We keep getting asked for a tube-fed taping machine. Customers buy wide SO-16 chips (JEDEC MS-013, 10.3 x 10.3 x 2.5 mm over the leads) in plastic tubes, but their placement lines want them on tape. The machine empties the tubes, sets one chip in each pocket of 16 mm EIA-481 carrier tape at 12 mm pitch, turned the way the recipe says, looks at every filled pocket before it's covered, seals the cover tape on and winds the reel. I want at least 5,000 parts an hour and 20 minutes between tube refills. Tubes are 500 to 530 long, 15 x 5.5 outside, about 45 chips each.

Blank tape comes on reels up to 560 mm across and 6 kg, with a 3 inch core. Finished reels are up to 330 mm with a 13 mm bore. The cover tape is heat-sealed, at up to 180 °C. Later we'd like to run tape from 12 to 24 mm wide; swapping a few parts for that is fine. It stands indoors with one standing operator, so keep the stretch where tape is filled and sealed between 900 and 1,200 mm off the floor. It has to roll through a door 900 wide and 2,100 high, take no more than 2 m of wall with a reel on, and weigh under 350 kg. There's a 230 V, 10 A socket and air at 5 bar on an 8 mm hose.

Nobody at the front should be able to touch the hot parts, and pressing stop or opening a door must take the power off everything that moves. Figure on 60 machines a year. We're a general metalworking shop, so no moulds or dies made just for this.

**Design reasoning**

**What 5,000 an hour leaves for each part**

5,000 parts an hour is 0.72 s each. Twenty minutes is 1,667 parts, or 38 tubes of 45. The tape moves 12 mm per part, about 1 m a minute, but in jerks, so neither reel may hang directly on the indexing drive.

**One arm or a turret**

Each part must be picked, centred and turned, then placed. A single arm with a 25 mm lift at 400 mm/s makes six strokes (0.38 s) and three moves of about 0.1 s. Another 0.1 s goes on holding the part down while the nozzle leaves. That is 0.78 s, too slow before any settling.

A turret does all the stations in one descent: two strokes (0.13 s), 0.1 s hold-down and 0.1 s index, about 0.33 s. I take twelve nozzles on a 200 mm circle. Pick and place lie at right angles, and 30° steps leave two stations between them, one for turning the part and one for blowing out rejects. Eight nozzles would leave only one. Indexing 30° in 0.1 s needs 209 rad/s²; a solid aluminium disc of 212 x 12 (0.0064 kg m²) then takes 1.3 N m, against 3.1 N m rated from a 200 W servo and 5:1 reducer.

Each nozzle has a 2.6 mm mouth. At 0.6 bar of vacuum it holds 0.32 N, and a part of about 0.5 g weighs 0.005 N. Springs give each nozzle 6 mm of overtravel. A fork slides over the placed part and keeps it in its pocket as the nozzle rises.

**Getting parts out of a 530 mm tube**

A push rod as long as the tube would add some 500 mm to a machine that already takes 1.9 m with a reel on. Gravity needs no length, so the tube tips. At 35° parts slide if friction stays below tan 35° = 0.7.

Tubes lie flat in a stack of 45 between two uprights, one of which slides for lengths of 500 to 530. Two pins hold the second tube while a shuttle pushes the lowest onto the tilt arm and shoves the empty one off into a bin. A 16 mm cylinder pulls 86 N at 5 bar on a 79 mm lever, 6.8 N m; arm and tube need 0.49 kg x 9.81 x 0.225 m = 1.1 N m. A sprung gate keeps the outlet shut until the arm has almost docked.

A tube change takes about 2.8 s of motion. The track's sensor calls for it with 94 mm, nine parts or 6.5 s, still queued. The other 3.7 s must bring the new parts down the chute and along 169 mm of track, which must move them faster than 46 mm/s, as the chute takes time too; that has to be timed.

**A path that cannot catch a lead**

The chute bends to level on a 250 mm radius, and air jets help the last parts over its flat end. A vibrating track carries them to a nest that draws one part 5 mm clear of the queue. Chute, track and nest floors step down 0.3 mm each, so no part meets an upward edge. Jack screws under the feeder set the track between the other two. All three are O1 tool steel, hardened, because parts rub there all day.

**Moving and sealing the tape**

Two pin wheels 264 mm apart, 22 pockets, keep the tape taut. Each has 24 pins at every second sprocket hole, so a turn feeds 192 mm and a pocket is 22.5°. Their radius of 30.4 mm respects the tape's 30 mm bend limit. One stepper drives both by toothed belts.

The camera looks seven pockets after placing, before the cover tape comes down. The heated shoe is 58 mm long, so each spot is stamped four or five times. Its 20 mm cylinder gives 157 N at 5 bar, and a 22 N spring lifts it when air fails. The head rocks on two pins, is brought down on both rails and then locked, so both seams bear alike.

A motor unwinds the blank reel into a sagging loop. At the other end a felt clutch slips while the finished reel winds.

**Deck and cabinet**

The working stations stand on a deck 900 mm high, with the tape at 1,040. The deck is 20 mm aluminium, 42 kg in all. The same deck in steel would weigh 122 kg and take the machine to about 355 kg, over the limit. It is split in two; the turret's drive hangs under the right plate, which keeps heavy motors low. The frame is welded from 40 x 40 x 2.5 S235 tube and closed by 1.5 mm sheet. The blank reel sits in a recess in the front.

**Making 60 a year without dies**

- Most brackets, plates and arms on the deck are 6061, milled from two sides where possible.
- Panels, covers and guards are laser-cut and bent, so they have plain bends and one thickness each.
- Shafts, nozzles, posts and hubs are turned, with bearing seats cut in one chucking where the shape allows.
- Tape rails and sealing shoe are 420 stainless, hardened and ground.
- Frame members are sawn tube; the rails are drilled before welding.

Motors, reducer, ball screw, rails, bearings, cylinders, valves, vibrating feeder, camera, computer, controls, locks, castors and feet are bought.

**Order of assembly**

Weld the frame and fit castors and feet. Fit the front with its door and supply spindle. Hang the turret drive under the right deck, lower both, then slide the left deck onto the seam's dowels. The tape unit goes on first as the datum, then stations, separator, track and loader. Level the track between chute and nest, and the shoe on the rails. Turret head, winder and console follow. The electrical plate comes in ready-wired, then the left side, cables and hoses, and last the right side and rear doors.

**Check against the brief**

- 5,000 an hour: to be tested. The turret's motion takes 0.33 s of 0.72 s; changing tubes, refilling the nest, turning the part, settling and seal strength decide the rest.
- 20 minutes between refills: met, 45 x 45 = 2,025 parts, 24 minutes.
- Every pocket seen before covering: met, the camera stands 84 mm after placing and the cover tape comes down at 136 mm.
- Part turned to the recipe: met for the angle, which the second station's motor sets freely. A half turn within the 0.1 s hold-down peaks at 600 rpm; whether motor and part follow is to be tested.
- Tape height: met, 1,040 mm.
- Door: met, 780 deep and 1,850 high.
- Wall length: met, about 1,890 mm with a 330 mm reel on and the magazine set for 530 mm tubes.
- Mass: met on an estimate of 275 kg; to be weighed.
- 560 mm blank reel: met for size, with 33 mm to spare, and for weight: 6 kg at the hub's far end, 128 mm out, bends the 12.8 mm spindle with 7.5 N m, or 37 MPa, little for steel. It is driven by a pin, so its flange needs a window 62 mm from the centre, and nothing holds a reel narrower than the 125 mm hub against the backing disc. A ring clamped anywhere along the hub must press the reel to the disc; whether its grip can also replace the pin has to be tested.
- 330 mm finished reel: met, though it passes the deck's edge by only 3 mm.
- 180 °C: to be tested. The 100 W heater is meant for up to 200 °C.
- Tape of 12 to 24 mm: to be tested. The rear rail and the unit's base slide to suit. Entry guide, fork, shoe, rollers, cover guide and cover hub must be changed, and the head levelled again.
- Supply: met for the socket, 1.5 kW is 6.5 A of 10 A; cylinder forces are worked at 5 bar. The inlet takes the 8 mm hose, but it isn't shown that this feeds ejector, jets and cylinders together; their flows must be added up.
- No moulds or dies of its own: met, no made part needs one.
- Hot parts out of reach: missed. The guard closes the front and left end, but its right end is low so that the heater's leads can pass, and the block's end can be touched there. Behind both ends 33 mm stay open to the back plate, and both are open from above. The right end must be moved out past the probe and cut-out and closed but for lead slots too narrow for a finger; both ends must be carried back to the plate and roofed over, clear of the moving head.
- Stop and doors: missed for the cabinet's fan, which runs on behind its wire guards. It must be fed through the contactor too, and the cabinet's warmth checked while it stands. The safety relays cut the drives' supply, the servos' torque and the air; to be tested.

One risk lies outside these targets. The turret has no hood, and its lift can push 700 N steadily and 2,100 N at its peak. The servos' torque must be limited, and the pinch force measured before the machine is released. The lift needs force to keep its pace, so the turret must also get a hood whose switch joins the doors' safety circuit.

I haven't built these four changes into the model that follows. All four hold up its release.

design.py (build123d, millimetres) builds the pieces and their assembly, and ends with product, the parts list, where each made piece names the folder of its shop programs. Part 1 of 12:

FILE: design.py
"""Tube-fed component taping machine with a twelve-nozzle turret."""
import math
from collections import defaultdict
from functools import cache

from build123d import *


UP, DOWN, FRONT, BACK, LEFT, RIGHT = (0, 0, 1), (0, 0, -1), (0, -1, 0), (0, 1, 0), (-1, 0, 0), (1, 0, 0)
PITCH = {2: 0.4, 3: 0.5, 4: 0.7, 5: 0.8, 6: 1, 8: 1.25, 10: 1.5, 12: 1.75, 16: 2}  # ISO 261 coarse
CLEARANCE = {2: 2.4, 3: 3.4, 4: 4.5, 5: 5.5, 6: 6.6, 8: 9}  # ISO 273 medium
COUNTERBORE = {2: 4.4, 3: 6.5, 4: 8, 5: 10, 6: 11, 8: 15}
CAP_HEAD = {2: (3.8, 1.5), 3: (5.5, 2.5), 4: (7, 3), 5: (8.5, 4), 6: (10, 5), 8: (13, 6)}  # ISO 4762: head, key
BUTTON_HEAD = {3: (5.7, 2), 4: (7.6, 2.5), 5: (9.5, 3), 6: (10.5, 4)}  # ISO 7380: head, key
CLINCH = {3: (4.2, 6.3, 1.5), 4: (5.4, 7.9, 2)}  # self-clinching nuts: shank, body, height
RIVET_NUT_D, RIVET_NUT_HEAD, RIVET_NUT_L, RIVET_NUT_THREAD = 7, 7.9, 12.5, 5.5  # M5, its reduced head sunk flush
NUT_M4 = (4, 7, 3.2)  # ISO 4032: thread, flats, height
SCREW_STANDARD = {"Cap": "ISO4762", "Button": "ISO7380", "Countersunk": "ISO10642", "Set": "ISO4026"}
BEARINGS = {688: (8, 16, 5, 10.6), 6003: (17, 35, 10, 22.8), 6804: (20, 32, 7, 23.8)}  # bore, outside, width, inner ring
GUIDES = {  # rail width, height, hole pitch, counterbore depth; carriage top, gap, width, length, holes along, across, thread depth
    9: (9, 6.5, 20, 3.5, 10, 2, 20, 28.9, 10, 15, 3),
    12: (12, 8, 25, 4.5, 13, 3, 27, 34.7, 15, 20, 3.5),
    15: (15, 10, 40, 4.5, 16, 4, 32, 42.1, 20, 25, 4.5)}
COMPACT = {12: (27.5, 35, 16, 4, 6, 4.5, 3), 20: (35.5, 37, 22, 5, 10, 6, 6)}  # ISO 21287: side, length less stroke, holes apart, their thread, rod, its stand-out, its thread
PIN_CYLINDER_D, PIN_CYLINDER_L, PIN_CYLINDER_NOSE, PIN_CYLINDER_THREAD = 15, 41, 10, (10, 1)  # the length is less the stroke
CYLINDER_NUT, NOSE_WALL, NOSE_HOLE = (PIN_CYLINDER_THREAD[0], 13, 3), 6, 10.2  # the nut clamps a pin cylinder in a plain hole, its ports turned as wanted
PIN_STROKE, STRIPPER_STROKE, STACK_TIP, STRIPPER_TIP = 5, 10, (2.5, 1.5), (3, 0.5)  # each rod end's diameter and the length of its cone
PIN_PORTS = {stroke: (-7, 7 - PIN_CYLINDER_L - stroke) for stroke in (PIN_STROKE, STRIPPER_STROKE)}
NEMA17_HOLES, NEMA23_HOLES, SERVO_HOLES, SERVO_PILOT = 31, 47.14, 49.5, 50
SENSOR_HOLES, SENSOR_T = 25.4, 10.8
BARREL_D, BARREL_NOSE, BARREL_TAIL = 5, 12, 13  # a barrel sensor before and behind the face of its lock nut
SWITCH_W, SWITCH_H, SWITCH_L, SWITCH_INSET = 4, 2.5, 20, 12  # a cylinder's sensor groove and the switch in it
DOWEL_GRIP, SEAT_GRIP, JOURNAL_GRIP = 0.02, 0.01, 0.005  # interference of a dowel in its hole, and of a bearing in its N7 seat and on its k5 journal
SEAT_688, JOURNAL_688 = BEARINGS[688][1] - SEAT_GRIP, BEARINGS[688][0] + JOURNAL_GRIP
FLANGE_688, FLANGE_688_T, FLANGE_RECESS = 18, 1.1, 19  # the flanges locate a pair in one through bore
SEAT_6804, JOURNAL_6804 = BEARINGS[6804][1] - SEAT_GRIP, BEARINGS[6804][0] + JOURNAL_GRIP
BEARING_SPACER = (8.1, 10.5, 1)  # bore, outside, length
STUD_L, STUD_RELIEF, POST_THREAD_L = 12, 2, 14  # the posts' studs and tapped ends
TIE_STRIP_T, TIE_MOUNT_H, GROMMET_HOLE = 2, 4.5, 26
LEAD_IN_ANGLE = 60  # between both flanks of a lead-in
QUENCH_R, LEAD_GROOVE = 0.5, 2.5  # inside corners of hardened pieces, and the groove in which a part's leads hang free

# The part and its packing
PART, PART_T, STAND_OFF = 10.3, 2.5, 0.3  # wide 16-lead small outline, JEDEC MS-013: its feet reach up to 0.3 under its body
LEAD_GROOVE_DEPTH = STAND_OFF + LEAD_GROOVE / 2  # the walls run straight down past the feet
TUBE_L, TUBE_W, TUBE_H = 520, 15, 5.5
TAPE_W, HOLE_LINE, HOLE_EDGE, POCKET_PITCH = 16, -7.5, 1.75, 12  # EIA-481
ARBOR_D = 12.8  # EIA-481 reel bore 13

# Each module's pieces are built round the module's origin.
DECK_Z, TAPE_Y, TAPE_Z, NOZZLE_R, TURRET_X = 900, -210, 1040, 100, 30
TRACK_Y = TAPE_Y + NOZZLE_R
CABINET = (0, 0, 0)  # the floor under the cabinet's middle
LOADER = (-450, TRACK_Y, 1105)  # the table's top under the tube's outlet
TURRET = (TURRET_X, TRACK_Y, DECK_Z)  # the turret's axis on the deck
TAPER = (TURRET_X, TAPE_Y, TAPE_Z)  # the pocket that is filled, at the tape's underside
TAKE_UP = (478, TAPE_Y, 984)  # the arm's pivot in the tape's plane


def grid(xs, ys, zs):
    """Every point of the given coordinates; each is a number or several."""
    xs, ys, zs = [v if isinstance(v, (tuple, list)) else (v,) for v in (xs, ys, zs)]
    return [(x, y, z) for x in xs for y in ys for z in zs]


def span(width, middle=0):
    return middle - width / 2, middle + width / 2


def polar(r, angle, z=0, about=(0, 0)):
    return about[0] + r * math.cos(math.radians(angle)), about[1] + r * math.sin(math.radians(angle)), z


def plus(point, way, times=1):
    return tuple(p + times * w for p, w in zip(point, way))


def rail_holes(size, length, middle=0):
    pitch = GUIDES[size][2]
    count = int((length - 10) // pitch) + 1
    return [middle + (k - (count - 1) / 2) * pitch for k in range(count)]


# Set screws, nozzle caps and all screws on what turns, strokes or vibrates go in with medium thread locker
class Screws:
    """A pattern of like screws: where their heads bear, in a module's coordinates, and the way the heads face. sink is the counterbore's depth."""
    every = defaultdict(list)

    def __init__(self, kind, d, length, module, out, seats, sink=0):
        self.kind, self.d, self.length, self.module, self.out, self.seats, self.sink = kind, d, length, module, out, seats, sink
        like = Screws.every[kind, d, length]
        self.names = [f"{kind} screw M{d}x{length}-{len(like) + k + 1}" for k in range(len(seats))]
        like += [(plus(seat, module), out) for seat in seats]

    def seen_from(self, module):
        return [plus(plus(seat, self.module), module or self.module, -1) for seat in self.seats]

    def nuts(self, stack):
        """Where nuts bear behind a stack of this thickness, and the way they face."""
        return [(plus(seat, self.out, -stack), plus(CABINET, self.out, -1)) for seat in self.seen_from(CABINET)]


class Dowels:
    """A pattern of like ISO 2338 dowels: the copy that they are pressed into, where they leave it, and the way they stand out of it."""
    every = defaultdict(list)
    seen_from = Screws.seen_from

    def __init__(self, d, length, host, module, out, seats, proud=None):
        self.d, self.module, self.out, self.seats, self.proud = d, module, out, seats, proud or length / 2
        self.sunk, like = length - self.proud, Dowels.every[d, length]
        self.names = [f"Dowel {d}x{length}-{len(like) + k + 1}" for k in range(len(seats))]
        like += [(host, plus(plus(seat, module), out, -self.sunk), out) for seat in seats]


# ---------------------------------------------------------------- Cabinet
# Sheet that is too large for the tumbler has its cut edges brushed to R0.3 in the flat; they are drawn square
CAB_X, CAB_Y, CAB_Z = 525, 370, (96, 880)  # half width, half depth, bottom and top
SHEET, CORNER_R, FACE_X, SIDE_Y, SEAM = 1.5, 30, 470, 302, 0.5  # the corner covers end at FACE_X and SIDE_Y
BOX_TUBE, BOX_WALL, BOX_CORNER = 40, 2.5, 4
UPRIGHT_X, UPRIGHT_Y = CAB_X - 30, CAB_Y - 30
RAIL_X, RAIL_Y = CAB_X - SHEET - BOX_TUBE / 2, CAB_Y - SHEET - BOX_TUBE / 2
RAIL_Z = (CAB_Z[0] + BOX_TUBE / 2, CAB_Z[1] - BOX_TUBE / 2)
DECK_X, DECK_Y, DECK_SEAM = CAB_X + 5, CAB_Y + 5, -140
CROSS_X, PLATE_POST_Y = (DECK_SEAM, 300), 80
FLOOR_T, DOOR_STOP_T, HINGE_PIN = 2, 3, 6
FLOOR_Z = (CAB_Z[0] + BOX_TUBE, CAB_Z[0] + BOX_TUBE + FLOOR_T)
PAD, PAD_T, PAD_X = 40, 12, (-450, DECK_SEAM - 55, DECK_SEAM + 55, 450)
PAD_Y = span(2 * RAIL_Y - BOX_TUBE - PAD)
OPENING_X, OPENING_Z = 440, (165, 807)
RECESS_X, RECESS_Y, RECESS_T = (-218, OPENING_X), -180, 2
SCREW_INSET = 10  # a lower rail is an upper one turned over
PANEL_SCREW_X, PANEL_SCREW_Y, PANEL_SCREW_Z = span(870), span(556), (RAIL_Z[0] + SCREW_INSET, RAIL_Z[1] - SCREW_INSET)
LONG_RAIL_L, SIDE_RAIL_L, CROSS_RAIL_L = 2 * UPRIGHT_X - BOX_TUBE, 2 * UPRIGHT_Y - BOX_TUBE, 2 * RAIL_Y - BOX_TUBE
DOOR_H, DOOR_T, DOOR_PIVOT, DOOR_SWING = 638, 18, 10, 100
FRONT_DOOR_W, REAR_DOOR_W, DOOR_Z = 217, 437, sum(OPENING_Z) / 2
HINGE_X, HINGE_Y, HINGE_WASHER, HINGE_LUG_T = OPENING_X - 2 - DOOR_PIVOT, CAB_Y - DOOR_PIVOT, 1.6, 8
HINGES = [(-HINGE_X, -HINGE_Y), (HINGE_X, HINGE_Y), (-HINGE_X, HINGE_Y)]
HINGE_Z = span(DOOR_H + 2 * HINGE_WASHER + SEAM, DOOR_Z + SEAM / 2)
HINGE_PINS = {2 * k + n: Dowels(HINGE_PIN, 2 * HINGE_LUG_T, f"Hinge lug-{2 * k + n}", CABINET, way, [(*p, z)]) for k, p in enumerate(HINGES) for n, z, way in zip((1, 2), HINGE_Z, (UP, DOWN))}
LOCK_EDGE, LOCK_DROP, LOCK_AXIS, LOCK_CUT, CAM_DEPTH = 69, 24, 40, (24, 116), 21.6
LOCKS = [((-HINGE_X - DOOR_PIVOT + FRONT_DOOR_W - LOCK_EDGE, -CAB_Y, DOOR_Z - LOCK_DROP), FRONT, RIGHT),  # middle, outward, the way its cam points
         ((HINGE_X + DOOR_PIVOT - REAR_DOOR_W + LOCK_EDGE, CAB_Y, DOOR_Z), BACK, LEFT),
         ((-HINGE_X - DOOR_PIVOT + REAR_DOOR_W - LOCK_EDGE, CAB_Y, DOOR_Z), BACK, RIGHT)]
DOOR_STOP_Y = (CAB_Y - DOOR_T - DOOR_STOP_T, CAB_Y - DOOR_T)
FOOT_PLATE, FOOT_PLATE_T, FOOT_INSET, CASTOR_HOLES, CASTOR_TRAIL, CASTOR_DROP = 200, 20, 40, 48, 32, 43
FOOT_Z = CAB_Z[0] - FOOT_PLATE_T
CASTOR_SEATS = [(160, 64), (112, 112), (80, 165)]  # from a foot plate's outer corner
CASTOR_THREADS = sorted({p for y, x in CASTOR_SEATS for p in grid(span(CASTOR_HOLES, x), span(CASTOR_HOLES, y), 0)})  # the plates with an offset seat lie turned a quarter
CORNERS = [(-1, -1), (1, -1), (1, 1), (-1, 1)]
CASTORS = [((sx * (DECK_X - CASTOR_SEATS[seat][0]), sy * (DECK_Y - CASTOR_SEATS[seat][1]), FOOT_Z), swivel) for (sx, sy), seat, swivel in zip(CORNERS, (1, 0, 1, 2), (90, 180, 180, 270))]
FAN_Y, FAN_Z, FAN_HOLES, FAN_DEPTH = 219, 675, 105, 38
NICHE_X, NICHE_Y, NICHE_Z = -430, (-226, 30), (145, 366)
REGULATOR, AIR_OUTLET = (-470, -77, 266), 69
NICHE_GROMMET, SMALL_GROMMET = (NICHE_X, 12, 346), 12
INLET_Y, INLET_Z, MAINS_SOCKET, MAIN_BREAKER = (136, 292), (144, 236), (222, 212), (163, 195)
SOCKET_D, SOCKET_FLATS, SOCKET_L, SOCKET_PLAY = 20, 18, 16, 0.3  # two flats keep the inlet from turning
SOCKET_BACK = (SOCKET_L - CAB_X - SHEET, *MAINS_SOCKET)
BOOT_GRIP, BOOT_L, BOOT_TAIL, BOOT_WALL, BOOT_STRETCH = 10, 30, 11, 1.5, 1.2  # the inlet's pins stay live with the breaker off, so a boot shuts them in
BREAKER_X = -CAB_X + 64  # the face of its rail
THROAT, THROAT_MOUTH, THROAT_NECK, THROAT_FOOT, THROAT_H = (-6, TAPE_Y + 3, OPENING_Z[1] + RECESS_T), 120, 20, 20, 69  # it leads the tape from the recess to the deck
THROAT_W = 34
TAPE_SLOT_X, TAPE_SLOT_Y = span(THROAT_NECK, THROAT[0]), span(THROAT_W, THROAT[1])
SPARE_HOLE, SPARE_HOLES = 20, [(-CAB_X, 23, 797), (-CAB_X, -182, 718)]
FIXING_HOLE, PANEL_FIXINGS, NICHE_FIXINGS = 5, [*grid(-CAB_X, span(50, 190), 788), (-CAB_X, -82, 830)], grid(-480, span(100, -60), NICHE_Z[0])  # for accessories
FILTER, FILTER_SIZE, FILTER_HOLES, FILTER_FRAME_T = (CAB_X - SHEET, 140, 249), (240, 120, 10), (200, 142), 1  # behind the air inlet
GUARD_SWITCH, GUARD_HOLES, GUARD_GAP, GUARD_Z, SWITCH_LUG = (36, 26, 13), 22, 4, 785, (40, 92, 10)
INTERLOCKS = [((x, out[1] * (RAIL_Y - BOX_TUBE / 2), GUARD_Z), out) for x, (_, out, _) in zip((-270, 62, -62), LOCKS)]  # each door's switch: its seat, and outward
ACTUATORS = [(plus(p, out, 2 * GUARD_SWITCH[2] + GUARD_GAP), plus(CABINET, out, -1)) for p, out in INTERLOCKS]
DECK_CABLE_D, DECK_CABLE_HOLES = 36, [(-330, -30), (-90, 72), (240, -110), (440, -90)]
DECK_GLAND, GLAND_THREAD = (4, -300, DECK_Z), (20, 1.5)
LEFT_DECK_BOLTS = Screws("Cap", 8, 25, CABINET, UP, grid(PAD_X[:2], PAD_Y, DECK_Z - 9), 9)
RIGHT_DECK_BOLTS = Screws("Cap", 8, 25, CABINET, UP, grid(PAD_X[2:], PAD_Y, DECK_Z - 9), 9)
SEAM_DOWELS = Dowels(6, 16, "Right deck-1", CABINET, LEFT, grid(DECK_SEAM, span(520), (CAB_Z[1] + DECK_Z) / 2))
# The front dowel places the left deck; the rear one lies in a keyseat along the seam and only keeps the two tops level
SEAM_SLOT_D, SEAM_SLOT_H, SEAM_DEPTH = 32, SEAM_DOWELS.d + DOWEL_GRIP, SEAM_DOWELS.proud + 2
SEAM_SLOT = plus(SEAM_DOWELS.seats[1], (SEAM_SLOT_D / 2 - SEAM_DEPTH, 0, -SEAM_SLOT_H / 2))  # the centre of its lower flank
FRONT_PANEL_SCREWS = Screws("Button", 5, 16, CABINET, FRONT, grid(PANEL_SCREW_X, -CAB_Y, PANEL_SCREW_Z))
REAR_PANEL_SCREWS = Screws("Button", 5, 16, CABINET, BACK, grid(PANEL_SCREW_X, CAB_Y, PANEL_SCREW_Z))
LEFT_PANEL_SCREWS = Screws("Button", 5, 16, CABINET, LEFT, grid(-CAB_X, PANEL_SCREW_Y, PANEL_SCREW_Z))
RIGHT_PANEL_SCREWS = Screws("Button", 5, 16, CABINET, RIGHT, grid(CAB_X, PANEL_SCREW_Y, PANEL_SCREW_Z))
CASTOR_SCREWS = Screws("Button", 6, 12, CABINET, DOWN, [p for (x, y, z), _ in CASTORS for p in grid(span(CASTOR_HOLES, x), span(CASTOR_HOLES, y), z - 3)])
FAN_SCREWS = Screws("Button", 4, 8, CABINET, LEFT, grid(-CAB_X - 1.5, span(FAN_HOLES, FAN_Y), span(FAN_HOLES, FAN_Z)))
FAN_GUARD_SCREWS = Screws("Button", 4, 8, CABINET, RIGHT, grid(SHEET - CAB_X + FAN_DEPTH + 1.5, span(FAN_HOLES, FAN_Y), span(FAN_HOLES, FAN_Z)))
INLET_SCREWS = Screws("Button", 3, 6, CABINET, LEFT, grid(-CAB_X - SHEET, (INLET_Y[0] + 6, INLET_Y[1] - 6), (INLET_Z[0] + 6, INLET_Z[1] - 6)))
BREAKER_RAIL_SCREWS = Screws("Button", 4, 8, CABINET, LEFT, grid(BREAKER_X + 6.5, span(48, MAIN_BREAKER[0]), MAIN_BREAKER[1]))
REGULATOR_SCREWS = Screws("Button", 4, 8, CABINET, LEFT, grid(NICHE_X - 2, span(56, REGULATOR[1]), REGULATOR[2] + 42))
FILTER_SCREWS = Screws("Button", 4, 8, CABINET, RIGHT, grid(CAB_X, span(FILTER_HOLES[0], FILTER[1]), span(FILTER_HOLES[1], FILTER[2])))
CAM_SCREWS = [Screws("Button", 5, 16, CABINET, plus(CABINET, out, -1), [plus(plus(p, UP, LOCK_AXIS), out, -CAM_DEPTH - 3)]) for p, out, _ in LOCKS]
LOCK_SCREWS = [Screws("Button", 4, 8, CABINET, plus(CABINET, out, -1), [plus(plus(p, UP, z), out, -17) for z in (-45, 10)]) for p, out, _ in LOCKS]
INTERLOCK_SCREWS, ACTUATOR_SCREWS = [[Screws("Cap", 4, 16, p, out, grid(span(GUARD_HOLES), 8 * out[1], 0), 5) for p, out in seats] for seats in (INTERLOCKS, ACTUATORS)]
THROAT_SCREWS = Screws("Button", 4, 8, THROAT, UP, grid(span(THROAT_MOUTH + THROAT_FOOT + 4), span(18), SHEET))

# Carrier tape supply; lengths run from the recess wall toward the operator
SUPPLY = (105, RECESS_Y, 494)
SUPPLY_DISC_D, SUPPLY_DISC, SUPPLY_HUB_D, SUPPLY_HUB_END, SUPPLY_END, REEL_PIN, REEL_PIN_R = 180, (15, 18), 74, 143, 220, 6, 62
SUPPLY_HOUSING, SUPPLY_BEARINGS, SUPPLY_SET = (-54, -RECESS_T), (-12, -40), -47
SUPPLY_MOTOR_OFFSET, SUPPLY_SOCKET, CLIP_GROOVE = 10, (8, 26), (16.2, 1.1)  # DIN 471 for a shaft of 17
SUPPLY_SEAT, SUPPLY_JOURNAL = BEARINGS[6003][1] - SEAT_GRIP, BEARINGS[6003][0] + JOURNAL_GRIP
SUPPLY_SPACER = (30, 34.9, SUPPLY_BEARINGS[0] - SUPPLY_BEARINGS[1] - BEARINGS[6003][2])  # between the outer rings: bore, outside, length
REEL_BORE, COLLAR_FLANGE_T, SUPPLY_FLANGE_T = 13, 3, 8
RIB_SIZE, RIB_X = (32, 15, 620), span(106, SUPPLY[0])  # they stiffen the wall beside the housing
SPEED_CONTROLLER, LOOP_SENSOR, LOOP_SENSOR_LIFT = (377, RECESS_Y, 749), (-140, RECESS_Y, 190), 20  # the sensor stands off into the tape's plane and looks under the reel, where the slack hangs
LOOP_GROMMET = (-78, RECESS_Y, 784)
SUPPLY_HOUSING_SCREWS = Screws("Button", 5, 16, SUPPLY, FRONT, grid(span(52), 0, span(52)))
SUPPLY_MOTOR_SCREWS = Screws("Cap", 4, 45, SUPPLY, BACK, grid(span(SERVO_HOLES), 37 - SUPPLY_HOUSING[0], span(SERVO_HOLES, -SUPPLY_MOTOR_OFFSET)))
SUPPLY_DISC_SCREWS = Screws("Countersunk", 4, 12, SUPPLY, FRONT, grid(span(22), -SUPPLY_DISC[1], span(22)))
REEL_DOWEL = Dowels(REEL_PIN, 24, "Supply disc-1", SUPPLY, FRONT, [(-REEL_PIN_R, -SUPPLY_DISC[1], 0)], 21)
SUPPLY_SET_SCREW = Screws("Set", 4, 5, SUPPLY, UP, [(0, -SUPPLY_SET, 8.5)], 32)
SUPPLY_HUB_SCREW = Screws("Set", 5, 10, SUPPLY, DOWN, [(0, -80, -ARBOR_D / 2 - 10)], 21)
SPINDLE_END_SCREW = Screws("Button", 6, 12, SUPPLY, FRONT, [(0, -SUPPLY_END, 0)])
SPEED_CONTROLLER_SCREWS = Screws("Countersunk", 4, 12, SPEED_CONTROLLER, FRONT, grid(0, -4, span(90)))
LOOP_SENSOR_SCREWS = Screws("Cap", 3, 16, LOOP_SENSOR, FRONT, grid(0, -LOOP_SENSOR_LIFT - SENSOR_T, span(SENSOR_HOLES)))

# ---------------------------------------------------------------- Tube loader
LOADER_BASE = (-450, 78), (-95, 37), (DECK_Z - LOADER[2], DECK_Z - LOADER[2] + 15)
TABLE_X, TABLE_Y, TABLE_T = (-534, 14), (-130, 35), 15
LOADER_POSTS, LOADER_POST_D = ((-438, -100), (-82, 27)), 16
LOADER_POST_SIZE = (LOADER_POST_D, -TABLE_T - LOADER_BASE[2][1], 6)  # diameter, length, thread
TUBE_Z, STACK_Y, UPRIGHT_TOP, UPRIGHT_BACK, PIN_BLOCK_T = 22, -50, 273, 6, PIN_CYLINDER_NOSE + 1  # TUBE_Z: the level on which tubes slide
STACK_ENDS = [(-TUBE_L - 0.5, RIGHT), (0.5, LEFT)]  # each upright's inner face, and the way it opens
STACK_PIN_Z, LENGTH_RANGE = TUBE_Z + 1.5 * TUBE_H, (TUBE_L - 530, TUBE_L - 500)  # the left upright is set for tubes of 500 to 530
PUSHER_BACK = 1  # withdrawn, the pushers stand this far from the stack
SHUTTLE_X, SHUTTLE_Y, SHUTTLE_TRAVEL, SHUTTLE_Z = -285, -107, PUSHER_BACK - STACK_Y, (13, TUBE_Z - 1)
SHUTTLE_RAIL_L, SHUTTLE_RAIL_Y = 95, -80
PUSHER_X, TUBE_GUIDE_X = span(156, SHUTTLE_X), span(214, SHUTTLE_X)
PINION, PINION_TEETH, RACK_Z, RACK_Y = (-186, -65, -48), 20, (-28, -18), (-125, -55)  # module 1; PINION lies on the motor's flange
RACK_X = PINION[0] - PINION_TEETH / 2 - 5  # the line of its screws
SHUTTLE_MOTOR = (17, 100, 28, 22)
TILT, TILT_PIVOT, TILT_STROKE, TILT_CYLINDER_L, ARM_Z, ARM_W = 35, (-25, 0, -30), 50, 210, 4, 14
TABLE_FIXINGS = (-422, *span(16, -260))  # in its front edge, for accessories
ARM_RAMP_W, RAMP_SLOPE = 4, math.tan(math.radians(LEAD_IN_ANGLE / 2))  # a ramp along the arm's front lifts the drooping ends of a tube
CRANK_PIN = plus(TILT_PIVOT, (1, 0, -1 / math.tan(math.radians(TILT / 2))), TILT_STROKE / 2)
CYLINDER_PIN = plus(CRANK_PIN, LEFT, TILT_CYLINDER_L)
TILT_PORTS, HEAD_Y = (19, 104), 12
TILT_BARREL, TILT_SWITCHES = 17.3, (44, 84)
CLAMP, CLAMP_STROKE, SENSOR_STRAP_T = (-46, 0, 53), 10, 3
CLAMP_PAD_D, CLAMP_PAD_Z = 20, TUBE_Z + TUBE_H + CLAMP_STROKE - 0.3  # the pad bears on both side walls of the tube just before the stroke ends
TILT_HEAD_BORE, TILT_PIN, CLEVIS_BORE = 8.02, 6, 6.03
BIN_X, BIN_Y, BIN_Z, BIN_BACK, BIN_T = (-538, 5), (TABLE_Y[1], 265), (-140, -2), -88, 1.2
PICK_FLOOR, TRACK_W, TRACK_H = TAPE_Z + 0.5 - PART_T, PART + 0.4, PART_T + 0.9
STEP_DOWN = 0.3  # from the chute to the track, and again to the nest
CHUTE_R, CHUTE_END, CHUTE_Y, CHUTE_LEG_X, CHUTE_FOOT_X = 250, 200, 11, (30, 84), 54
TILT_COS, TILT_SIN = math.cos(math.radians(TILT)), math.sin(math.radians(TILT))
CHUTE_WAY, CHUTE_UP = (TILT_COS, 0, -TILT_SIN), (TILT_SIN, 0, TILT_COS)


def docked(x, z, y=0):
    """Where a point of the tilt arm lies when the tube meets the chute."""
    return plus(plus(plus(TILT_PIVOT, CHUTE_WAY, x - TILT_PIVOT[0]), CHUTE_UP, z - TILT_PIVOT[2]), BACK, y)


CHUTE_MOUTH, CHUTE_FLOOR = docked(0.5, TUBE_Z), PICK_FLOOR + 2 * STEP_DOWN - LOADER[2]
CHUTE_KNEE = CHUTE_MOUTH[0] + (CHUTE_MOUTH[2] - CHUTE_FLOOR) * TILT_COS / TILT_SIN


def on_bend(slope, h, y=0):
    """The point at a height over the chute's floor where this falls by slope degrees."""
    x, z, _ = polar(CHUTE_R - h, 270 - slope, 0, (CHUTE_KNEE + CHUTE_R * math.tan(math.radians(TILT / 2)), CHUTE_FLOOR + CHUTE_R))
    return x, y, z


CHUTE_ROOF, ROOF_FLARE, WALL_FLARE = 3, (16, 2.2), (6, 1.2)  # the mouth's lead-ins: length, rise
CHUTE_RAIL_W, CHUTE_RAIL_H, CHUTE_RELIEF = 6, 10, 1  # a part's body rides on the rail between the halves, and its leads hang free beside it
CHUTE_HOLES = -(CHUTE_RAIL_H + CHUTE_RELIEF) / 2  # the line of the screws, the dowels and the air gallery
# Pulses of air from three pairs of slanted jets drive the last parts over the flat end of the bend
GALLERY_W, GALLERY_SLOPES, CHUTE_JET_SLOPES, CHUTE_JET = 3, (22, 7), (20, 13.5, 7), (1.6, 0.4, 14, 25)  # a jet's width, depth, length and angle to the floor
CHUTE_INLET = on_bend(17, CHUTE_HOLES, -CHUTE_Y)
MOUTH_SENSOR, MOUTH_WINDOW = docked(6, TUBE_Z + 1.5, -CHUTE_Y - 8), 2.5  # the arm stays docked while this sensor sees a part at the tube's outlet
Y_FORK_L, Y_FORK_PITCH = 22, 10  # one valve works both stack pins
# A sprung finger shuts the tube's outlet while it tilts; in the last two degrees its pin rides up a ramp on the chute's leg and lifts it
GATE_PIVOT, GATE_W, GATE_LOW, GATE_TOP, GATE_BORE, GATE_OPEN, GATE_RAMP = (-20, HEAD_Y, 37), 16, 31.5, 39.5, 5, 13, 30
GATE_FINGER, GATE_PIN, GATE_SPRING, GATE_SPRING_L = ((1, 3.5), span(7.8), TUBE_Z + 1.2), (-10, 6, 35.5), (-4, 4, GATE_TOP - 2), 12
TUBE_SENSOR, TUBE_SENSOR_WAY, TUBE_SENSOR_SIDE = (-54, STACK_Y + 33, 176), (TILT_COS, 0, TILT_SIN), (TILT_SIN, 0, -TILT_COS)  # it looks at the stack and warns when that runs low
LOADER_BOLTS = Screws("Cap", 8, 25, LOADER, UP, grid((-22, 25), (-75, 22), LOADER_BASE[2][1] - 5), 5)
LOADER_FOOT_SCREWS = Screws("Cap", 6, 20, LOADER, DOWN, grid(*LOADER_POSTS, LOADER_BASE[2][0] + 7), 7)
LOADER_TOP_SCREWS = Screws("Cap", 6, 20, LOADER, UP, grid(*LOADER_POSTS, -7), 7)
UPRIGHT_SCREWS = [Screws("Cap", 5, 20, LOADER, DOWN, grid(x + 11 * way[0], span(20, STACK_Y), 5 - TABLE_T), 5) for x, way in STACK_ENDS]
PIN_BLOCK_SCREWS = [Screws("Cap", 3, 16, LOADER, plus(CABINET, way, -1), grid(x - way[0] * (UPRIGHT_BACK + PIN_BLOCK_T), span(26, STACK_Y), STACK_PIN_Z)) for x, way in STACK_ENDS]
TUBE_GUIDE_SCREWS = [Screws("Cap", 4, 12, plus(LOADER, RIGHT, x), UP, [(-7.5, -122, 4), (7.5, -122, 4), (7.5, 18, 4)]) for x in TUBE_GUIDE_X]
SHUTTLE_RAIL_SCREWS = Screws("Cap", 3, 8, LOADER, UP, grid(SHUTTLE_X, rail_holes(12, SHUTTLE_RAIL_L, SHUTTLE_RAIL_Y), 3.5))
SHUTTLE_SCREWS = Screws("Cap", 3, 8, LOADER, UP, grid(span(20, SHUTTLE_X), span(15, SHUTTLE_Y), SHUTTLE_Z[1] - 3), 3)
PUSHER_SCREWS = [Screws("Countersunk", 4, 12, plus(LOADER, RIGHT, x), UP, grid(span(24), SHUTTLE_Y, TUBE_Z + 5)) for x in PUSHER_X]
RACK_SCREWS = Screws("Cap", 4, 45, LOADER, UP, grid(RACK_X, span(18, SHUTTLE_Y), SHUTTLE_Z[1] - 4), 4)
SHUTTLE_MOUNT_SCREWS = Screws("Cap", 4, 45, LOADER, DOWN, grid(PINION[0] + 32, span(28, PINION[1]), PINION[2]))
SHUTTLE_MOTOR_SCREWS = Screws("Cap", 3, 12, LOADER, UP, grid(span(NEMA17_HOLES, PINION[0]), span(NEMA17_HOLES, PINION[1]), PINION[2] + 8))
PINION_SCREW = Screws("Set", 4, 5, LOADER, RIGHT, [plus(PINION, (7, 0, 15))], 1)
PIVOT_BLOCK_SCREWS = Screws("Cap", 4, 16, LOADER, UP, grid(span(23, TILT_PIVOT[0]), span(40), -7), 7)
TILT_SHAFT_SCREW = Screws("Set", 5, 10, LOADER, LEFT, [plus(TILT_PIVOT, LEFT, 13.5)], 6)
TILT_ARM_SCREWS = Screws("Cap", 4, 20, LOADER, UP, grid((-80, -46, -12), 0, TUBE_Z - 6), 6)
CLAMP_POST_SCREWS = Screws("Cap", 4, 16, LOADER, BACK, grid(9, HEAD_Y + 8, (-12, -21)))
CLAMP_BRIDGE_SCREWS = Screws("Cap", 4, 16, LOADER, UP, grid((6, 14), HEAD_Y + 4, CLAMP[2]))
CLAMP_CYLINDER_SCREWS = Screws("Cap", 4, 12, LOADER, DOWN, [plus(CLAMP, (s, s, -5)) for s in (-8, 8)], 3)
CRANK_DOWEL = Dowels(TILT_PIN, 16, "Tilt head-1", LOADER, FRONT, [CRANK_PIN])
CYLINDER_DOWEL = Dowels(TILT_PIN, 24, "Tilt stand-1", LOADER, BACK, [CYLINDER_PIN])
CLAMP_PAD_SCREW = Screws("Cap", 3, 12, LOADER, DOWN, [(CLAMP[0], 0, CLAMP_PAD_Z + 5)], 5)
TILT_STAND_SCREWS = Screws("Cap", 5, 20, LOADER, DOWN, grid(CYLINDER_PIN[0], span(16), LOADER_BASE[2][0] + 6), 6)
VALVE_PLATE, LOADER_VALVES = ((-414, -220), (-50, -42), (LOADER_BASE[2][1], -85)), (-318, -50, -138)
VALVE_PITCH, VALVE_HOLES, ISLAND_INLET, G_EIGHTH = 38, 156, (66, -18, 9), (9.728, 0.907)
VALVE_PLATE_SCREWS = Screws("Cap", 4, 20, LOADER, DOWN, grid(span(150, sum(VALVE_PLATE[0]) / 2), sum(VALVE_PLATE[1]) / 2, LOADER_BASE[2][0] + 5), 5)
LOADER_VALVE_SCREWS = Screws("Cap", 4, 25, LOADER, FRONT, grid(span(VALVE_HOLES, LOADER_VALVES[0]), LOADER_VALVES[1] - 18, LOADER_VALVES[2]))
BIN_SCREWS = Screws("Button", 4, 8, LOADER, BACK, grid((-490, -345, -200, -55), BIN_Y[0] + BIN_T, -TABLE_T / 2))
CHUTE_FOOT_SCREWS = Screws("Cap", 4, 20, LOADER, DOWN, grid(span(18, CHUTE_FOOT_X), -CHUTE_Y - 4, LOADER_BASE[2][0] + 5), 5)
CHUTE_LEG_SCREWS = Screws("Cap", 4, 25, LOADER, FRONT, [on_bend(slope, CHUTE_HOLES, -CHUTE_Y - 4) for slope in (TILT, 31)], 4)
CHUTE_FOOT_DOWELS = Dowels(4, 12, "Loader base-1", LOADER, UP, grid(span(36, CHUTE_FOOT_X), -CHUTE_Y - 4, LOADER_BASE[2][1]))
CHUTE_DOWELS = Dowels(4, 12, "Chute leg-1", LOADER, BACK, [docked(16, TUBE_Z + CHUTE_HOLES, -CHUTE_Y), on_bend(27.5, CHUTE_HOLES, -CHUTE_Y)])
CHUTE_RAIL_DOWELS = Dowels(4, 12, "Chute rail-1", LOADER, BACK, [docked(25, TUBE_Z + CHUTE_HOLES, CHUTE_RAIL_W / 2), on_bend(1, CHUTE_HOLES, CHUTE_RAIL_W / 2)], 3)
CHUTE_SCREWS = Screws("Cap", 3, 16, LOADER, FRONT, [on_bend(slope, CHUTE_HOLES, 3.5 - CHUTE_Y) for slope in (24, 4.5)], 3.5)
TUBE_SENSOR_SCREWS = Screws("Cap", 3, 16, LOADER, TUBE_SENSOR_SIDE, [plus(plus(TUBE_SENSOR, TUBE_SENSOR_SIDE, SENSOR_T), TUBE_SENSOR_WAY, s) for s in span(SENSOR_HOLES)])
SENSOR_STRAP_SCREWS = Screws("Cap", 3, 8, LOADER, BACK, [plus(plus(plus(TUBE_SENSOR, FRONT, 15 - SENSOR_STRAP_T), TUBE_SENSOR_SIDE, -14), TUBE_SENSOR_WAY, s) for s in (50, 64)])

# The cup for the tubes' plugs
CUP_TOP, CUP_SLOPE, CUP_STAND_W, CUP_STAND_T, PLUG_CUP_D, PLUG_CUP_L = (-376, -290, 992), 50, 64, 2, 78, 100
CUP_AXIS, CUP_NORMAL = [(math.cos(math.radians(a)), 0, math.sin(math.radians(a))) for a in (CUP_SLOPE, CUP_SLOPE + 90)]
CUP_HEEL = plus(CUP_TOP, CUP_AXIS, -85)
PLUG_CUP = plus(CUP_HEEL, CUP_NORMAL, PLUG_CUP_D / 2)
CUP_STAND_SCREWS = Screws("Button", 5, 16, CABINET, UP, grid(CUP_TOP[0] + 22, span(40, CUP_TOP[1]), DECK_Z + 2))
PLUG_CUP_SCREWS = Screws("Button", 4, 8, CABINET, CUP_AXIS, [plus(plus(PLUG_CUP, CUP_AXIS, 2), BACK, y) for y in span(24)])

# ---------------------------------------------------------------- Turret
NOZZLES, LIFT, OVERTRAVEL, TOUCH_DOWN = 12, 25, 6, 1  # on a part, a nozzle springs in by TOUCH_DOWN; the rest takes two stray parts
STATIONS = [360 * k / NOZZLES for k in range(NOZZLES)]
PICK, ORIENT, REJECT = 180, 210, 240  # the part is placed at 270
NEST_FLOOR = PICK_FLOOR - DECK_Z
TIP_Z, DISC_D, DISC_Z, BUSH_Z, NOZZLE_KEY = NEST_FLOOR + PART_T + LIFT - TOUCH_DOWN, 212, (188, 200), 183, 5.2
NOZZLE_SPRING_Z, CAP_TOP = TIP_Z + 9, DISC_Z[1] + 24
NOZZLE_D, NOZZLE_PLAY, NOZZLE_THREAD, NOZZLE_STOP = 4, 0.04, (DISC_Z[1] + 0.5, DISC_Z[1] + 6), BUSH_Z - OVERTRAVEL
NOZZLE_NOSE, NOZZLE_SEAT, NOZZLE_FLATS = 3, DISC_Z[1] + 9, 6  # screwed home by its flats, the nose seats in the cap and sets the tip's height
NOZZLE_BORES, NOZZLE_STEP, BUSH_SEAT, DISC_BORE = (2.6, 2), TIP_Z + 25.5, 6, 26
CAP_LEAD, CAP_CHAMBER, CAP_BORE, BARB_NECK = (4.2, 1), DISC_Z[1] + 16, 1.5, (2.5, 3)  # lead-in and neck: diameter, length
MANIFOLD_D, MANIFOLD_TOP, BARB_Z, UNION_TOP = 26, 252, 234, 304
ORIFICE = 0.3  # in each barb: it keeps the vacuum at -60 kPa while the other nozzles are open
QUILL_D, QUILL_Z, HUB_Z = 40, (-70, 170), 173
QUILL_SEAT, QUILL_BORE, QUILL_FLANGE, SPINDLE_D, SPINDLE_THREAD = 42, 29, QUILL_Z[0] + 10, BEARINGS[6804][0], (1, 11)  # the thread's pitch and length
SPINDLE_WAIST = [(JOURNAL_6804, QUILL_Z[0] + 8), (19.5, QUILL_Z[0] + 9), (19.5, QUILL_Z[1] - 9), (JOURNAL_6804, QUILL_Z[1] - 8)]
MANIFOLD_BORE, MANIFOLD_FLOOR, MANIFOLD_THREAD = 8.8, BARB_Z - 4, MANIFOLD_TOP - 9
UPPER_SHELF, LOWER_SHELF, SADDLE_X, SADDLE_Y = (QUILL_Z[0] - 14, QUILL_Z[0]), (-148, -134), 36, (40, 52)
INDEX_COUPLING, REDUCER_L, REDUCTION = -126, 78, 5
HANGER = (-120, 40), (SADDLE_Y[1] + 16, SADDLE_Y[1] + 31), (-235, -35)
LIFT_RAIL_L, LIFT_RAIL_Z, LIFT_CARRIAGES, LIFT_STOP_X = 135, -122, (-85, -133), 28
HOME_GAP = 0.5  # an inductive sensor sees aluminium at a third of its range
HOME_SENSOR, HOME_SENSOR_THREAD, HOME_SENSOR_L = (-LIFT_STOP_X, SADDLE_Y[1] + HOME_GAP, LOWER_SHELF[0] - 6), (8, 1), 45  # the saddle uncovers it at the top of the lift
INDEX_FLAG_Z, INDEX_FLAG_R, REDUCER_SHAFT = (LOWER_SHELF[1] + 0.5, INDEX_COUPLING - 0.5), 35.5, 16  # the flag gives the turret one datum a turn
INDEX_SENSOR, INDEX_BRACKET_X = (INDEX_FLAG_R + 1.2, 0, sum(INDEX_FLAG_Z) / 2), (HANGER[0][1], HANGER[0][1] + 8)
LIFT_STOP, LIFT_RANGE = (16, 28, 10, 0), (-LIFT - 1.5, 2)  # diameter, length, stud, no thread in the top; the stops lie beyond both ends of the working stroke
LIFT_STOPS = (LOWER_SHELF[0] + LIFT_RANGE[0] - LIFT_STOP[0] / 2, UPPER_SHELF[1] + LIFT_RANGE[1] + LIFT_STOP[0] / 2)
LIFT_SCREW, LEAD, SUPPORT_Z, LIFT_COUPLING, LIFT_MOTOR_Z = (-75, HANGER[1][0] - 25), 10, (-177, -152), -232, HANGER[2][0] - 12
HANGER_BOLTS = Screws("Cap", 8, 25, TURRET, UP, grid((-105, 28), (45, 96), -9), 9)
HANGER_SCREWS = Screws("Cap", 6, 20, TURRET, UP, grid((-90, -40, 10), sum(HANGER[1]) / 2, HANGER[2][1] + 8), 7)
LIFT_RAIL_SCREWS = Screws("Cap", 3, 12, TURRET, FRONT, grid(0, HANGER[1][0] - 5.5, rail_holes(15, LIFT_RAIL_L, LIFT_RAIL_Z)))
SADDLE_SCREWS = Screws("Cap", 3, 12, TURRET, FRONT, [p for z in LIFT_CARRIAGES for p in grid(span(25), SADDLE_Y[0] + 3.5, span(20, z))], 3.5)
SHELF_SCREWS = Screws("Cap", 5, 16, TURRET, BACK, grid(span(54), SADDLE_Y[1] - 5.5, (sum(UPPER_SHELF) / 2, sum(LOWER_SHELF) / 2)), 5.5)
QUILL_SCREWS = Screws("Cap", 5, 20, TURRET, UP, grid(span(38), span(38), QUILL_Z[0] + 10))
REDUCER_SCREWS = Screws("Cap", 5, 16, TURRET, DOWN, grid(span(SERVO_HOLES), span(SERVO_HOLES), LOWER_SHELF[0] - 6))
INDEX_MOTOR_SCREWS = Screws("Cap", 5, 16, TURRET, DOWN, grid(span(SERVO_HOLES), span(SERVO_HOLES), LOWER_SHELF[0] - REDUCER_L - 7.5))
BALL_NUT_SCREWS = Screws("Cap", 5, 20, TURRET, UP, [polar(19, a, UPPER_SHELF[1] + 10, LIFT_SCREW) for a in (45, 135, 225, 315)])
SUPPORT_SCREWS = Screws("Cap", 6, 45, TURRET, FRONT, grid(span(46, LIFT_SCREW[0]), HANGER[1][0] - 32.5, span(13, sum(SUPPORT_Z) / 2)))
MOTOR_SHELF_SCREWS = Screws("Cap", 6, 20, TURRET, DOWN, grid(span(74, LIFT_SCREW[0]), sum(HANGER[1]) / 2, LIFT_MOTOR_Z + 4), 4)
LIFT_MOTOR_SCREWS = Screws("Cap", 5, 16, TURRET, DOWN, grid(span(SERVO_HOLES, LIFT_SCREW[0]), span(SERVO_HOLES, LIFT_SCREW[1]), LIFT_MOTOR_Z - 7.5))
WIPER_SCREWS = Screws("Cap", 4, 16, TURRET, UP, [polar(28, a, 8) for a in (90, 210, 330)])
HUB_SCREWS = [Screws("Set", 5, 10, TURRET, way, [plus((0, 0, HUB_Z + 7), way, 19)], 5) for way in (RIGHT, BACK)]
DISC_SCREWS = Screws("Cap", 4, 25, TURRET, UP, grid(span(26), span(26), DISC_Z[1] + 5))
INDEX_FLAG_SCREW = Screws("Set", 4, 5, TURRET, FRONT, [(0, -REDUCER_SHAFT / 2 - 5, INDEX_SENSOR[2])], 1)
INDEX_BRACKET_SCREWS = Screws("Cap", 4, 16, TURRET, RIGHT, grid(INDEX_BRACKET_X[1], sum(HANGER[1]) / 2, (INDEX_SENSOR[2] + 2, INDEX_SENSOR[2] + 14)))
# Dowels carry the turret's axis from the deck to the shelves; the lift's rail is pushed against two of them
HANGER_DOWELS = Dowels(6, 16, "Right deck-1", TURRET, DOWN, [(x, y, CAB_Z[1] - DECK_Z) for x, y in ((-85, 45), (10, 96))])
HEAD_DOWELS = Dowels(6, 16, "Hanger plate-1", TURRET, UP, grid((-108, 28), sum(HANGER[1]) / 2, HANGER[2][1]))
RAIL_DOWELS = Dowels(4, 12, "Hanger plate-1", TURRET, FRONT, grid(GUIDES[15][0] / 2 + 2, HANGER[1][0], span(80, LIFT_RAIL_Z)), 3)
SHELF_DOWELS = Dowels(4, 12, "Saddle-1", TURRET, FRONT, grid(span(38.5), SADDLE_Y[0], (sum(UPPER_SHELF) / 2 - 2, sum(LOWER_SHELF) / 2 + 2)))

# ---------------------------------------------------------------- Track, separator and stations
NEST_STROKE, NEST_X, NEST_Z = 5, (-NOZZLE_R - 5.2, -82), (125, NEST_FLOOR + 2)
TRACK_FLOOR = NEST_FLOOR + STEP_DOWN
TRACK_X, TRACK_HALF, TRACK_Z = (LOADER[0] + CHUTE_END + 0.5 - TURRET_X, NEST_X[0] - NEST_STROKE - 0.3), 16, (TRACK_FLOOR - 16, TRACK_FLOOR + TRACK_H)
NEST_HALF, NEST_WALL, ORIENTER_D, ORIENTER_POCKET = 11, PART / 2 - NOZZLE_R, 20, PART + 0.5  # JEDEC MS-013: 10.65 over the leads, 10.8 over the flash
ORIENTER_MOUTH, LEAD_IN_W = ORIENTER_POCKET + 1.6, 2.4  # a vee along each wall centres the part
LEAD_IN_DEPTH = LEAD_IN_W / 2 / RAMP_SLOPE
ORIENTER_HEADING, TRACK_FLARE, NEST_FLARE = ORIENT - PICK, (12, 0.9), (3, 0.7)  # a part arrives turned with the turret; the length and rise of each mouth's lead-in
TONGUE_W, TONGUE_L = 3, 7  # the nest's tongue runs in the track's end and bridges the gap
TRACK_GROOVES, NEST_GROOVES = [[line for y in span(TRACK_W - LEAD_GROOVE) for line in (
    [(mouth - 1, y), (end, y)], [(mouth - 1, y + math.copysign(rise, y)), (mouth + length, y - math.copysign(0.1, y))])]
    for (mouth, end), (length, rise) in ((TRACK_X, TRACK_FLARE), ((NEST_X[0], NEST_WALL - LEAD_GROOVE / 2), NEST_FLARE))]
NEST_GROOVES += [[(NEST_WALL - LEAD_GROOVE / 2, y) for y in span(2 * NEST_HALF)]]
ORIENTER_GROOVES, ORIENTER_LEAD_INS = [[[(u, v)[::turn] for u in span(ORIENTER_D)] for v in span(apart) for turn in (1, -1)] for apart in (ORIENTER_POCKET - LEAD_GROOVE, ORIENTER_MOUTH - LEAD_IN_W)]
FEEDER_X, FEEDER_H, FEEDER_FOOT_T = (-320, -217), 121, 8
FEEDER_FOOT = (TRACK_Z[0] - FEEDER_H, TRACK_Z[0] - FEEDER_H + FEEDER_FOOT_T)
SEPARATOR_BASE, SEPARATOR_TABLE, SEPARATOR_POSTS = ((-212, -138), span(48), (0, 20)), ((-191, -84), span(48), (60, 70)), ((-174, -150), span(30))
NEST_RAIL_L, NEST_RAIL_X, NEST_CYLINDER = 55, -112, (-141, 0, 90)
NEST_LUG_X, NEST_CYLINDER_BACK = NEST_CYLINDER[0] + COMPACT[12][5] + NEST_STROKE, NEST_CYLINDER[0] - COMPACT[12][1] - NEST_STROKE
STOPPER_PIVOT, STOPPER_Y, STOPPER_TIP_X, FOLLOWER, RAMP = (-150, 24, 141), (17.5, 23.5), -NOZZLE_R - NEST_STROKE - PART, (-98, 0, 106), 25

STOPPER_SPRING, STOPPER_SPRING_L, STOPPER_BORE, STOPPER_NOSE = (-171, sum(STOPPER_Y) / 2, 118), 20, 5, (147, 153)
ORIENTER, ORIENTER_MOTOR = polar(NOZZLE_R, ORIENT, 110), (17, 80, 6, 29)
FUNNEL, FUNNEL_POST, HOLDER_Z = plus(polar(NOZZLE_R, REJECT), LEFT, 3.5), (-42, -54, 0), (108, 116)  # the funnel stands aside for the entry wheel
REJECT_CUP_D, CUP_SEAT, REJECT_CUP, PIPE_HEADING = 42, 2, (-115, -98, 0), 190
SENSOR_POST, FIBRE_CLAMP_Z, FIBRE_CLAMP_HEEL = (-158, -114, 0), 144, -11
FIBRE_HEADING = math.degrees(math.atan2(ORIENTER[1] - SENSOR_POST[1], ORIENTER[0] - SENSOR_POST[0]))
FIBRE_SEAT = (64, 0, TIP_Z - PART_T / 2)  # the fibre looks at the edge of the raised part, before and after the orienter
SEPARATOR_POST_SIZE = (14, SEPARATOR_TABLE[2][0] - SEPARATOR_BASE[2][1], 5)  # diameter, length, thread
SENSOR_POST_SIZE, FUNNEL_POST_SIZE = (12, 152, 8, 0), (12, HOLDER_Z[0], 8, 5)  # diameter, height, stud, thread in the top
FUNNEL_SEAT, FUNNEL_THROAT, PIPE_D, PIPE_WALL = 23, 18, 20, 1.5
FUNNEL_RIM, JET_RISE, JET_HEADING = 150, 23, 250  # the jet blows through the funnel's wall, whose far side catches the part
JET = polar(-19, JET_HEADING, 0, FUNNEL)[:2]
PIPE_KNEE, PIPE_SLOPE, PIPE_LEG, PIPE_BEND_R = 84, 50, 66, 40
TRACK_COVER_T, FOLLOWER_PIN, ORIENTER_SOCKET = 1.5, 4, (5, 25)  # the socket's diameter and end
QUEUE_SENSOR = (-205, 0, TRACK_Z[0])  # it looks up through the floor and calls for the next tube
FEEDER_BOLTS = Screws("Cap", 5, 20, TURRET, UP, grid(span(80, sum(FEEDER_X) / 2), span(76), FEEDER_FOOT[1]))
FEEDER_JACKS = Screws("Set", 5, 10, TURRET, UP, grid(span(60, sum(FEEDER_X) / 2), span(76), 10))  # they set each end of the track by 1 either way, and the bolts lock them
TRACK_SCREWS = Screws("Cap", 4, 25, TURRET, UP, grid((-256, -230), span(22), TRACK_Z[1]))
TRACK_COVER_SCREWS = Screws("Button", 3, 6, TURRET, UP, grid((-271, -205, -139), span(22), TRACK_Z[1] + TRACK_COVER_T))
SEPARATOR_BOLTS = Screws("Cap", 6, 20, TURRET, UP, grid(-202, span(28), 9), 11)
SEPARATOR_FOOT_SCREWS = Screws("Cap", 5, 20, TURRET, DOWN, grid(*SEPARATOR_POSTS, 9), 9)
SEPARATOR_TOP_SCREWS = Screws("Cap", 5, 16, TURRET, UP, grid(*SEPARATOR_POSTS, SEPARATOR_TABLE[2][1] - 5.5), 5.5)
NEST_RAIL_SCREWS = Screws("Cap", 3, 8, TURRET, UP, grid(rail_holes(9, NEST_RAIL_L, NEST_RAIL_X), 0, SEPARATOR_TABLE[2][1] + 3))
NEST_ARM_SCREWS = Screws("Cap", 3, 8, TURRET, UP, grid(span(10, NEST_RAIL_X), span(15), SEPARATOR_TABLE[2][1] + 15.5))
NEST_CYLINDER_SCREWS = Screws("Cap", 4, 16, TURRET, LEFT, [(SEPARATOR_TABLE[0][0], s, NEST_CYLINDER[2] + s) for s in (-8, 8)])
NEST_ROD_SCREW = Screws("Cap", 3, 12, TURRET, RIGHT, [(NEST_LUG_X + 6, 0, NEST_CYLINDER[2])])
NEST_SCREWS = Screws("Cap", 3, 16, TURRET, UP, grid(-88, span(10), NEST_Z[1] - 5), 5)
STOPPER_STAND_SCREWS = Screws("Cap", 4, 16, TURRET, BACK, grid((-162, -138), STOPPER_PIVOT[1] + 8, sum(SEPARATOR_TABLE[2]) / 2))
ORIENTER_BOLTS = Screws("Cap", 5, 20, TURRET, UP, grid(-130, span(24, ORIENTER[1]), 10))
ORIENTER_SCREWS = Screws("Cap", 3, 8, TURRET, UP, grid(span(NEMA17_HOLES, ORIENTER[0]), span(NEMA17_HOLES, ORIENTER[1]), ORIENTER[2] + 4), 2)
ORIENTER_SET_SCREW = Screws("Set", 4, 5, TURRET, polar(1, ORIENTER_HEADING), [plus(ORIENTER, polar(7, ORIENTER_HEADING, 16))], 3)
HOLDER_SCREW = Screws("Cap", 5, 16, TURRET, UP, [(*FUNNEL_POST[:2], HOLDER_Z[1])])
FIBRE_CLAMP_SCREW = Screws("Set", 4, 5, TURRET, polar(1, FIBRE_HEADING + 180), [polar(FIBRE_CLAMP_HEEL, FIBRE_HEADING, FIBRE_CLAMP_Z, SENSOR_POST)])

# ---------------------------------------------------------------- Taper
TAPER_END, POCKET_HALF, TAPE_PLAY, RAIL_TOP, RAIL_FRONT = 295, 5.8, 0.2, 1.2, -20
TAPE_EDGES = (HOLE_LINE - HOLE_EDGE - TAPE_PLAY, HOLE_LINE - HOLE_EDGE + TAPE_W + TAPE_PLAY)  # track for EIA-481 tape 16
TAPER_BASE = (-15, TAPER_END), (-45, 60), (DECK_Z - TAPE_Z, DECK_Z - TAPE_Z + 15)
MAIN_PLATE_Y, BED_Z = (-POCKET_HALF, 12 - POCKET_HALF), (-14, -6)
BACK_PLATE = (122, 271), (46, 58), (TAPER_BASE[2][1], 232)
WALL_Y, WALL_BACK = BACK_PLATE[1]
WHEEL_R, WHEEL_PINS, WHEEL_SPAN, WHEEL_Y = 30.4, 24, 264, (-12, -6)  # EIA-481 bend radius 30; a turn feeds 192 of tape, a pin in every second hole
ENTRY_X, EXIT_X = -POCKET_PITCH / 2, WHEEL_SPAN - POCKET_PITCH / 2  # the pocket that is filled lies wholly on the flat
WHEELS = grid((ENTRY_X, EXIT_X), 0, -WHEEL_R)
BELT_PITCH, PULLEY_TEETH, BELT_SPANS, BELT_Y, PULLEY_Y, PULLEY_SET = 2, 20, (96, 180), (8.7, 15.7), MAIN_PLATE_Y[1] + 1, 19
TAPE_MOTOR_X = ENTRY_X + (BELT_SPANS[0] ** 2 - BELT_SPANS[1] ** 2 + WHEEL_SPAN ** 2) / (2 * WHEEL_SPAN)
TAPE_MOTOR_AT, TAPE_MOTOR = (TAPE_MOTOR_X, sum(MAIN_PLATE_Y) / 2, -WHEEL_R - math.sqrt(BELT_SPANS[0] ** 2 - (TAPE_MOTOR_X - ENTRY_X) ** 2)), (23, 76, 5, 12)
TENSION_TRAVEL, TENSION_WEB = 3, 3.5  # the motor slides down in slots and so tightens both belts
PULLEYS = [(x, PULLEY_Y, z) for x, _, z in (WHEELS[0], TAPE_MOTOR_AT)]
PHASE_PULLEY, PHASE_HUB_D = plus(WHEELS[1], BACK, PULLEY_Y), 24  # it is clamped with the tape taut on both wheels; the belts give to the tape's pitch error
COVER_X, COVER_Z, COVER_BACK, COVER_STANDOFF, COVER_GROMMET = (16, 167), (-107, -3), -28, 80, (-70, -78)
